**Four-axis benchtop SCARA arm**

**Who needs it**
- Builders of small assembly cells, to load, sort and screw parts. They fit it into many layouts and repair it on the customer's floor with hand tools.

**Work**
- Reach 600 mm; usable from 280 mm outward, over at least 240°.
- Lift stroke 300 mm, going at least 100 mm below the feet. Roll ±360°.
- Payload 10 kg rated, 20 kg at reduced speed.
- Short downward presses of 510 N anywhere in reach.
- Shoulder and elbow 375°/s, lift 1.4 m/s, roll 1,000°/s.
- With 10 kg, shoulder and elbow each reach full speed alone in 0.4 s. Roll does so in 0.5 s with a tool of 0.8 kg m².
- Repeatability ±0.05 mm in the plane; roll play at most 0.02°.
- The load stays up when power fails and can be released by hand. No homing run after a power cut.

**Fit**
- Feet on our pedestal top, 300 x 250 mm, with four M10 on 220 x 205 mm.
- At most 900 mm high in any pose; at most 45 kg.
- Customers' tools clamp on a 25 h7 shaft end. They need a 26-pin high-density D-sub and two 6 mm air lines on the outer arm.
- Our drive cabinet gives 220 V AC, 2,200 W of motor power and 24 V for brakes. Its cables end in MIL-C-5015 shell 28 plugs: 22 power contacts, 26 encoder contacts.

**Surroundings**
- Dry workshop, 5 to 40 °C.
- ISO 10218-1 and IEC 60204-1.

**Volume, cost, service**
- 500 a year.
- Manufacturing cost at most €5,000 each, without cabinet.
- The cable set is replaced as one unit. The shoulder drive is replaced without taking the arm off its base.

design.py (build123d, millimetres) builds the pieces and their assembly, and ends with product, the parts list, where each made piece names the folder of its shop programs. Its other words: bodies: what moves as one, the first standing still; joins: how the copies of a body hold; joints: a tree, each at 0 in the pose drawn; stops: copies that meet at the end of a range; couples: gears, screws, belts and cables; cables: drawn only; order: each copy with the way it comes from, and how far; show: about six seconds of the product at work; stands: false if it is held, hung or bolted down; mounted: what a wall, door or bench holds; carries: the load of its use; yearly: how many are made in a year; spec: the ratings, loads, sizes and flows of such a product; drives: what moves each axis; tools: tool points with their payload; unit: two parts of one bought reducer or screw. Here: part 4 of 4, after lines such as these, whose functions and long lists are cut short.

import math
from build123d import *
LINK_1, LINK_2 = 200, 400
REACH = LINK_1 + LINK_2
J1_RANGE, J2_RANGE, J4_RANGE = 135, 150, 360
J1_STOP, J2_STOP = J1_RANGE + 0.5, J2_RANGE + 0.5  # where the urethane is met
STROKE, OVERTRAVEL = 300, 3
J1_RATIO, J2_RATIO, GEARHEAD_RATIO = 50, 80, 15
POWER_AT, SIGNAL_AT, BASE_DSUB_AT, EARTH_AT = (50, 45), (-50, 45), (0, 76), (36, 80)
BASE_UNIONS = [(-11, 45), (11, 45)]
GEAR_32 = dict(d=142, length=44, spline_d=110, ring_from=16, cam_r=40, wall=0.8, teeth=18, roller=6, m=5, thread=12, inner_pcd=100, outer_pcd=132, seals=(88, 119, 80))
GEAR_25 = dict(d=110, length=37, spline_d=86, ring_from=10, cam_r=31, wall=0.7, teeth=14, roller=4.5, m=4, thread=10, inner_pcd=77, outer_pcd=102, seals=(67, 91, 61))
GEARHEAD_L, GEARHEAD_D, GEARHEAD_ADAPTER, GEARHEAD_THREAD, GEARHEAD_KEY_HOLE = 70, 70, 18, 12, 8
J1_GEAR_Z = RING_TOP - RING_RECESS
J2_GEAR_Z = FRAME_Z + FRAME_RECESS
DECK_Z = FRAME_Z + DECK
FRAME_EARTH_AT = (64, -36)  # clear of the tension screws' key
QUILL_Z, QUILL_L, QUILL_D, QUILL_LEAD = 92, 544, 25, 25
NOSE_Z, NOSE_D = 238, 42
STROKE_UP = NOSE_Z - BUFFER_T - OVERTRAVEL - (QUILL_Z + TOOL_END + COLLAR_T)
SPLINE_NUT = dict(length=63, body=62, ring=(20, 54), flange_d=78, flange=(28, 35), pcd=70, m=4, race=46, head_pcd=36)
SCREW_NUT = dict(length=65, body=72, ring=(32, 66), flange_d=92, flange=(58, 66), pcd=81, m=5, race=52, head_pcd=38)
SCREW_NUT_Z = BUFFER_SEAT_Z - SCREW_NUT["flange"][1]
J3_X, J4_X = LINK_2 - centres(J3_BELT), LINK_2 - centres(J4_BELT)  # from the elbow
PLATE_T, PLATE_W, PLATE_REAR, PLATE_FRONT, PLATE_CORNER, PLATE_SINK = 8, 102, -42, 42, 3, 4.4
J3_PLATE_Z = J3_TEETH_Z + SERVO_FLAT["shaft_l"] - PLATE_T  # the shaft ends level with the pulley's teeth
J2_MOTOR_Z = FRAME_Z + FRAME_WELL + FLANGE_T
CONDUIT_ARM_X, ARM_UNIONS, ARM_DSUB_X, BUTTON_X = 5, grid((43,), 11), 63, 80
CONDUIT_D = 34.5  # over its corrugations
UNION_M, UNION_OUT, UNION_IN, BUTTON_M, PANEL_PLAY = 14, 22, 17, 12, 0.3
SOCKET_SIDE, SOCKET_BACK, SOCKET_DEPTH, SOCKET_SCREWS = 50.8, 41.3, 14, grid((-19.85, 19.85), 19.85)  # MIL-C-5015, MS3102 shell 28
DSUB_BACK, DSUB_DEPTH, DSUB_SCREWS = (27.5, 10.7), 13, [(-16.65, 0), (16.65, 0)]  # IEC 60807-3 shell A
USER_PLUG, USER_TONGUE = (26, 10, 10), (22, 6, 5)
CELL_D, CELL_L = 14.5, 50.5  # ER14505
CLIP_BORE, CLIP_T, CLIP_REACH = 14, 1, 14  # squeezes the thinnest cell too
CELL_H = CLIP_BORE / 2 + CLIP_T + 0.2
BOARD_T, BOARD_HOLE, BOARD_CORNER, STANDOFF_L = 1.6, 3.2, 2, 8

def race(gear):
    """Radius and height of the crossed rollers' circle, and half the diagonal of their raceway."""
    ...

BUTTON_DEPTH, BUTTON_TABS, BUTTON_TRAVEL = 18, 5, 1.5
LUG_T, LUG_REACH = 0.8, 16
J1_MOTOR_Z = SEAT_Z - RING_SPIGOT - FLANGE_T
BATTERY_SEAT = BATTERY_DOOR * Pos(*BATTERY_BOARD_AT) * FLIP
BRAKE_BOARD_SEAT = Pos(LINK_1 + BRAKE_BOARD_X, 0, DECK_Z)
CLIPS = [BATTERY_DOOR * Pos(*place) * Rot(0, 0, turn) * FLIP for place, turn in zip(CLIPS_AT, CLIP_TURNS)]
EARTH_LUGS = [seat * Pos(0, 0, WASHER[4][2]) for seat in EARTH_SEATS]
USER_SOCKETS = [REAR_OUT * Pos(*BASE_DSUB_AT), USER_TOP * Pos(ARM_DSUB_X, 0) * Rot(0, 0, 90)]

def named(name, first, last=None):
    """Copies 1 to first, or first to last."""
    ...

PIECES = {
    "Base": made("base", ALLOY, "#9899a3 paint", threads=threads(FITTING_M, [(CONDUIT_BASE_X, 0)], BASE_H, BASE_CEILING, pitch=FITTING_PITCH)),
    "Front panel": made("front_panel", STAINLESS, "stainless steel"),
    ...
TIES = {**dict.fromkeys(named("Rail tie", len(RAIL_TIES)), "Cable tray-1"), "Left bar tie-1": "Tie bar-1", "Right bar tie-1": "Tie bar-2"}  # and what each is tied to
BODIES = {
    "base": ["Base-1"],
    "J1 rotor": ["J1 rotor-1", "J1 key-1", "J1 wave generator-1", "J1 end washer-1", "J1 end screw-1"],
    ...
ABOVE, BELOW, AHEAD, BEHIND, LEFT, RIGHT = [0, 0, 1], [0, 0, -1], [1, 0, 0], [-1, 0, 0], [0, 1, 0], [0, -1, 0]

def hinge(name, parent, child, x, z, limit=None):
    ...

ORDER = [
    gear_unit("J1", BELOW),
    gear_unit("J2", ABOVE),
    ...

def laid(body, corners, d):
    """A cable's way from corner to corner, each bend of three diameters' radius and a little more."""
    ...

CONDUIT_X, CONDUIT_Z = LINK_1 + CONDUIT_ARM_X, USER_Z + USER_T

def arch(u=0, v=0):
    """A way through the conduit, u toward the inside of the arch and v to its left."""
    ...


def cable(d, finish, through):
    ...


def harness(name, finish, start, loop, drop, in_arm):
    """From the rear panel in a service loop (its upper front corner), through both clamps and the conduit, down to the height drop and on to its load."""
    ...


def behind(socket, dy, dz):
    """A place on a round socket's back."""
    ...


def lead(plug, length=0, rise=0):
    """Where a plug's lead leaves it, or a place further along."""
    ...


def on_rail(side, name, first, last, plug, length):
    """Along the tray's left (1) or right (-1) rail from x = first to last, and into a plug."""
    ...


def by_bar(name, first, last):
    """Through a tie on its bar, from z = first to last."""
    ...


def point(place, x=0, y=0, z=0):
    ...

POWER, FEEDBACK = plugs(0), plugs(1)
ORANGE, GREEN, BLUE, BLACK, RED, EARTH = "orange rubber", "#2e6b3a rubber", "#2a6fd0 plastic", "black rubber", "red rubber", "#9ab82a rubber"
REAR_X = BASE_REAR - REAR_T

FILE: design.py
SOCKET_X, USER_BACK = REAR_X + SOCKET_DEPTH, DSUB_DEPTH + USER_PLUG[2]
IN_GLAND = {"encoder": 0, "power": 1.5, "coil": -3.25}  # a brake's lead shares the power plug's gland
BOARD_PLUG_H = STANDOFF_L + BOARD_T + 11
BRAKE_BOARD_PLUGS = {"supply": (0, -17), "button": (0, 0), "J3 coil": (0, 17), "J4 coil": (9, 17)}
BATTERY_BOARD_PLUGS = {"cell 1": (-16, -9), "cell 2": (-16, 7), "encoders": (15, 0)}


def board_plug(seat, place, rise=0):
    return point(seat, *place, BOARD_PLUG_H + rise)


def cell_lead(k, side):
    """Along the hatch, behind the harness, and over the board's edge."""
    start, end = point(CLIPS[k], CLIP_REACH, side * CELL_L / 2, CELL_H), board_plug(BATTERY_SEAT, BATTERY_BOARD_PLUGS[f"cell {k + 1}"])
    return laid("base", [start, (start[0], 6, start[2]), (end[0] + 8, 27, start[2]), (end[0] + 8, *end[1:]), end], 2)


def brake_plug(name, rise=0):
    return board_plug(BRAKE_BOARD_SEAT, BRAKE_BOARD_PLUGS[name], rise)

def lug_end(k, length=0):
    return point(EARTH_LUGS[k], LUG_REACH + length, 0, 2.6)


# Rails. All come from the controller's cabinet, whose two-channel stop circuit cuts the four drives and the brake output.
#   J1 drive: 3 x 220 V, 5.5 A, held to 10 A by the reducer's peak torque; power socket -> J1 power plug, 4 x 1.5 mm2.
#   J2, J3, J4 drives: 3 x 220 V, 2.5 A, 7.5 A peak each; power socket -> conduit -> their power plugs, 4 x 0.75 mm2.
#   Encoders: 5 V, 0.15 A each, and RS-485 to the drives' feedback inputs; encoder socket -> J1 plug, and through the conduit -> J2, J3, J4 plugs.
#   Back-up: 3.6 V, 0.2 mA; two cells -> a fuse and a diode each on the battery board -> encoder socket, where it joins the four encoder cables.
#   Brakes: 24 V, 0.6 A through a dry relay contact, and 24 V for release by hand, in a power failure from the release pack's plug; power socket -> conduit -> brake board -> button, and J3's and J4's power plugs.
#   User: 24 V, 0.5 A a wire, 7 outputs and 6 inputs; user socket -> plug -> conduit -> plug -> user socket. Air: two 6 mm tubes, 6 bar, union to union.
#   Earth: power socket -> the rear panel's lug, -> the base's, and through the conduit -> the frame's; each motor has its own earth core.
#   Each core has its own pin in the power socket: J1's four the large ones; then twelve for J2, J3 and J4, three for the brakes and three for the earths.
# The loops in the base let the rear panel out by 120 mm, and the battery hatch by 100. All lines are clamped under both fittings, and the long ones tied along the arm.
CABLES = [
    cable(CONDUIT_D, BLACK, arch()),
    cable(7.5, ORANGE, laid("base", [behind(POWER_AT, -12, -9), (40, -62, 36), (40, -62, 96), lead(POWER[0], 33), lead(POWER[0])], 7.5)),
    cable(5.5, GREEN, laid("base", [behind(SIGNAL_AT, 10, 11), (30, 60, 56), (30, 60, 18), lead(FEEDBACK[0], 31), lead(FEEDBACK[0])], 5.5)),
    harness("J2 power", ORANGE, behind(POWER_AT, -2, -6), (-58, -36, 107), 442, [lead(POWER[1], 37), lead(POWER[1])]),
    harness("J2 encoder", GREEN, behind(SIGNAL_AT, 4, -9), (-58, 32, 110), 452, [lead(FEEDBACK[1], 20), lead(FEEDBACK[1])]),
    harness("J3 power", ORANGE, behind(POWER_AT, -7, 12), (-88, -72, 102), 435, on_rail(-1, "power", 246, 402, POWER[2], 9)),
    harness("J3 encoder", GREEN, behind(SIGNAL_AT, -13, 2), (-82, 12, 101), 442, [(236, -18, 446), *on_rail(-1, "encoder", 263, 398, FEEDBACK[2], 12)]),
    harness("J4 power", ORANGE, behind(POWER_AT, 14, 0), (-60, 0, 93), 437, on_rail(1, "power", 255, 290, POWER[3], 12)),
    harness("J4 encoder", GREEN, behind(SIGNAL_AT, -4, 12), (-72, 35, 88), 444, [(235, 16, 445), *on_rail(1, "encoder", 264, 289, FEEDBACK[3], 9)]),
    *[harness(f"air {k}", BLUE, (REAR_X + UNION_IN - 12, -u, z), loop, 438, [(LINK_1 + x, y, 438), (LINK_1 + x, y, CONDUIT_Z - UNION_IN + 12)])
      for k, (u, z), loop, (x, y) in zip((1, 2), BASE_UNIONS, ((-66, 70, 108), (-62, 11, 103)), ARM_UNIONS)],
    harness("user", BLACK, point(USER_SOCKETS[0], z=-USER_BACK), (-64, 54, 106), 432, [(LINK_1 + ARM_DSUB_X, 0, 432), point(USER_SOCKETS[1], z=-USER_BACK)]),
    harness("brake", BLACK, behind(POWER_AT, -7, 5), (-69, -72, 106), 449, [*by_bar("brake", 413, 388), brake_plug("supply", 21), brake_plug("supply")]),
    harness("earth", EARTH, behind(POWER_AT, 2, 13), (-65, -39, 93), 446, [(250, -11, 423), *by_bar("earth", 409, 388), (236, FRAME_EARTH_AT[1], 333), lug_end(1, 12), lug_end(1)]),
    cable(3, RED, laid("outer arm", [*[(LINK_1 + BUTTON_X, 0, z) for z in (CONDUIT_Z - BUTTON_DEPTH - BUTTON_TABS, 444)], *by_bar("button", 413, 388), brake_plug("button", 22), brake_plug("button")], 3)),
    cable(3, RED, laid("outer arm", [brake_plug("J3 coil"), brake_plug("J3 coil", 9), *by_bar("J3 coil", 375, 410), (264, -35, 424), *on_rail(-1, "coil", 264, 394, POWER[2], 17)], 3)),
    cable(3, RED, laid("outer arm", [brake_plug("J4 coil"), brake_plug("J4 coil", 20), *by_bar("J4 coil", 385, 410), (264, 35, 424), *on_rail(1, "coil", 264, 290, POWER[3], 12)], 3)),
    cable(3, EARTH, laid("base", [behind(POWER_AT, -16, 9), (-128, -66, 54), (-134, -74, 80), lug_end(0, 12), lug_end(0)], 3)),
    cable(3, EARTH, laid("base", [behind(POWER_AT, 0, -16), (-70, -50, 29), (-70, *lug_end(2, 14)[1:]), lug_end(2, 14), lug_end(2)], 3)),
    cable(4, BLACK, laid("base", [*[board_plug(BATTERY_SEAT, BATTERY_BOARD_PLUGS["encoders"], rise) for rise in (0, 15)], (-126, 26, 92), (-70, 70, 92), (-70, 66, 44), behind(SIGNAL_AT, 16, -1)], 4)),
    cable(2, RED, cell_lead(0, -1)),
    cable(2, RED, cell_lead(1, 1)),
]

product = {
    "name": "Four-axis benchtop SCARA robot, 600 mm reach",
    "yearly": 500,
    "pieces": PIECES,
    "bodies": BODIES,
    "joins": [
        ["J1 lip seal-1", "J1 motor flange-1", "press"], ["J2 lip seal-1", "J2 motor flange-1", "press"],
        *[[dowel, "Outer frame-1", "press"] for dowel in named("Dowel", 2) + named("Block dowel", 2)], *[[dowel, "Base-1", "press"] for dowel in named("Dowel", 3, 4)],
        *[[sleeve, f"Stop post-{k}", "press"] for sleeve, k in zip(named("Bumper", 4), (1, 1, 3, 4))],
        ["Dowel-5", "Gearhead output-1", "press"], *[[tie, carrier, "tie"] for tie, carrier in TIES.items()],
        ["Collar-1", "Quill-1", "clamp"], ["Collar-2", "Quill-1", "clamp"],
        ["Cell clip-1", "Cell-1", "clamp"], ["Cell clip-2", "Cell-2", "clamp"],
        ["Quill buffer-1", "Spline nut-1", "glue"], ["Quill buffer-2", "Buffer seat-1", "glue"],
        ["Guard tube-1", "Cover-1", "glue"]],
    "joints": [
        hinge("J1", "base", "inner arm", 0, J1_GEAR_Z + race(GEAR_32)[1], J1_RANGE),
        hinge("J2", "inner arm", "outer arm", LINK_1, J2_GEAR_Z - race(GEAR_25)[1], J2_RANGE),
        hinge("J4", "outer arm", "spline nut", REACH, NOSE_Z + sum(SPLINE_NUT["ring"]) / 2, J4_RANGE),
        # The lower part of the stroke lies below the feet: the robot stands on a pedestal or at a table's edge.
        {"name": "J3", "type": "slide", "on": "spline nut", "moves": "quill", "at": [REACH, 0, NOSE_Z + SPLINE_NUT["length"] / 2], "axis": ABOVE, "range": [STROKE_UP - STROKE, STROKE_UP]},
        hinge("J1 rotor", "base", "J1 rotor", 0, J1_MOTOR_Z),
        hinge("J2 rotor", "outer arm", "J2 rotor", LINK_1, J2_MOTOR_Z),
        hinge("screw nut", "outer arm", "screw nut", REACH, SCREW_NUT_Z + sum(SCREW_NUT["ring"]) / 2),
        hinge("J3 rotor", "outer arm", "J3 rotor", LINK_1 + J3_X, J3_PLATE_Z + PLATE_T),
        hinge("J4 pulley", "outer arm", "J4 pulley", LINK_1 + J4_X, DECK_Z + PLATE_T),
        hinge("J4 rotor", "outer arm", "J4 rotor", LINK_1 + J4_X, DECK_Z + PLATE_T + GEARHEAD_L),
        # The switch's own spring brings the button back.
        {"name": "brake release", "type": "slide", "on": "outer arm", "moves": "release button", "at": [LINK_1 + BUTTON_X, 0, CONDUIT_Z], "axis": BELOW, "range": [0, BUTTON_TRAVEL]}],
    # Every stop lies a little beyond the controller's range.
    "stops": [
        *[{"joint": "J1", "at": side * J1_STOP, "between": ["Bumper-2", "Shoulder ring-1"]} for side in (1, -1)],
        *[{"joint": "J2", "at": side * J2_STOP, "between": ["Stop post-2", sleeve]} for side, sleeve in zip((1, -1), named("Bumper", 3, 4))],
        {"joint": "J3", "at": STROKE_UP + OVERTRAVEL, "between": ["Collar-1", "Quill buffer-1"]},
        {"joint": "J3", "at": STROKE_UP - STROKE - OVERTRAVEL, "between": ["Collar-2", "Quill buffer-2"]}],
    "couples": [
        {"follows": "J1 rotor", "drive": "J1", "ratio": -J1_RATIO, "between": ["J1 wave generator-1", "J1 flexspline-1"], "unit": True},
        {"follows": "J2 rotor", "drive": "J2", "ratio": J2_RATIO, "between": ["J2 wave generator-1", "J2 flexspline-1"], "unit": True},
        # The controller also turns the screw nut one for one with J4, to keep the height; here it follows J3 alone
        {"follows": "screw nut", "drive": "J3", "ratio": -360 / QUILL_LEAD, "between": ["Screw nut-1", "Quill-1"], "unit": True},
        # By their teeth the belts give 42 : 29 and 30 : 22.
        {"follows": "J3 rotor", "drive": "screw nut", "between": ["J3 motor pulley-1", "J3 nut pulley-1"], "belt": "J3 belt-1"},
        {"follows": "J4 pulley", "drive": "J4", "between": ["J4 drive pulley-1", "J4 nut pulley-1"], "belt": "J4 belt-1"},
        {"follows": "J4 rotor", "drive": "J4 pulley", "ratio": GEARHEAD_RATIO, "between": ["Gearhead input-1", "Gearhead output-1"], "unit": True}],
    # J1 and J2 give what their gears are rated for, and J4's peak is held under what its belt bears; the rest is what 1.27 N m (3.8 peak) gives through belt, screw and gearhead.
    # J3's peak only speeds up its own rotor, nut and load: the controller holds the push at the tool to 510 N, which tilts the elbow's bearing with 204 of its 258 N m.
    # At top speed the motors turn at 3125, 5000, 4870 and 3410 rpm. The quill stays up only while both its nuts stand, so J3's and J4's motors each have a brake:
    # 20 kg and the quill put 0.57 N m on J3's, of its 1.3. The gearhead's 1 arcmin is 0.012 degrees at the quill, within its repeatability of +-0.01.
    "drives": [
        {"joint": "J1", "by": ["J1 motor-1", "J1 rotor-1"], "rated": 76, "peak": 216, "speed": 375},
        {"joint": "J2", "by": ["Arm motor-1", "Arm rotor-1"], "rated": 63, "peak": 137, "speed": 375},
        {"joint": "J3", "by": ["J3 motor-1", "J3 rotor-1"], "rated": 410, "peak": 1200, "speed": 1400, "brake": True, "with": "J4"},
        {"joint": "J4", "by": ["J4 motor-1", "J4 rotor-1"], "rated": 23, "peak": 48, "speed": 1000, "brake": True}],
    "tools": [{"on": "Quill-1", "at": [REACH, 0, QUILL_Z], "payload_kg": 10}],
    "cables": CABLES,
    "order": ORDER,
    "show": [
        {"move": {"J1": -45, "J2": -60, "J3": 60}, "seconds": 1},
        {"move": {"J3": -85}, "seconds": 0.5},
        {"move": {"J3": STROKE_UP}, "seconds": 0.5},
        {"move": {"J1": 40, "J2": 95, "J4": 180}, "seconds": 1.5},
        {"move": {"J3": -85}, "seconds": 0.5},
        {"move": {"J4": -180}, "seconds": 0.7},
        {"move": {"J3": 60}, "seconds": 0.5},
        {"move": {"J1": 0, "J2": 0, "J3": 0, "J4": 0}, "seconds": 1}],
    "carries": [{"on": ["Quill-1"], "newtons": 200}],  # the greatest payload, 20 kg
    "stands": False,
    "mounted": ["Base-1"],
    "spec": {"grams": 36800, "volts": 220, "watts": 2200, "loads": [{"on": "Quill-1", "newtons": 510, "way": ABOVE, "at": [REACH, 0, QUILL_Z]}]},
}
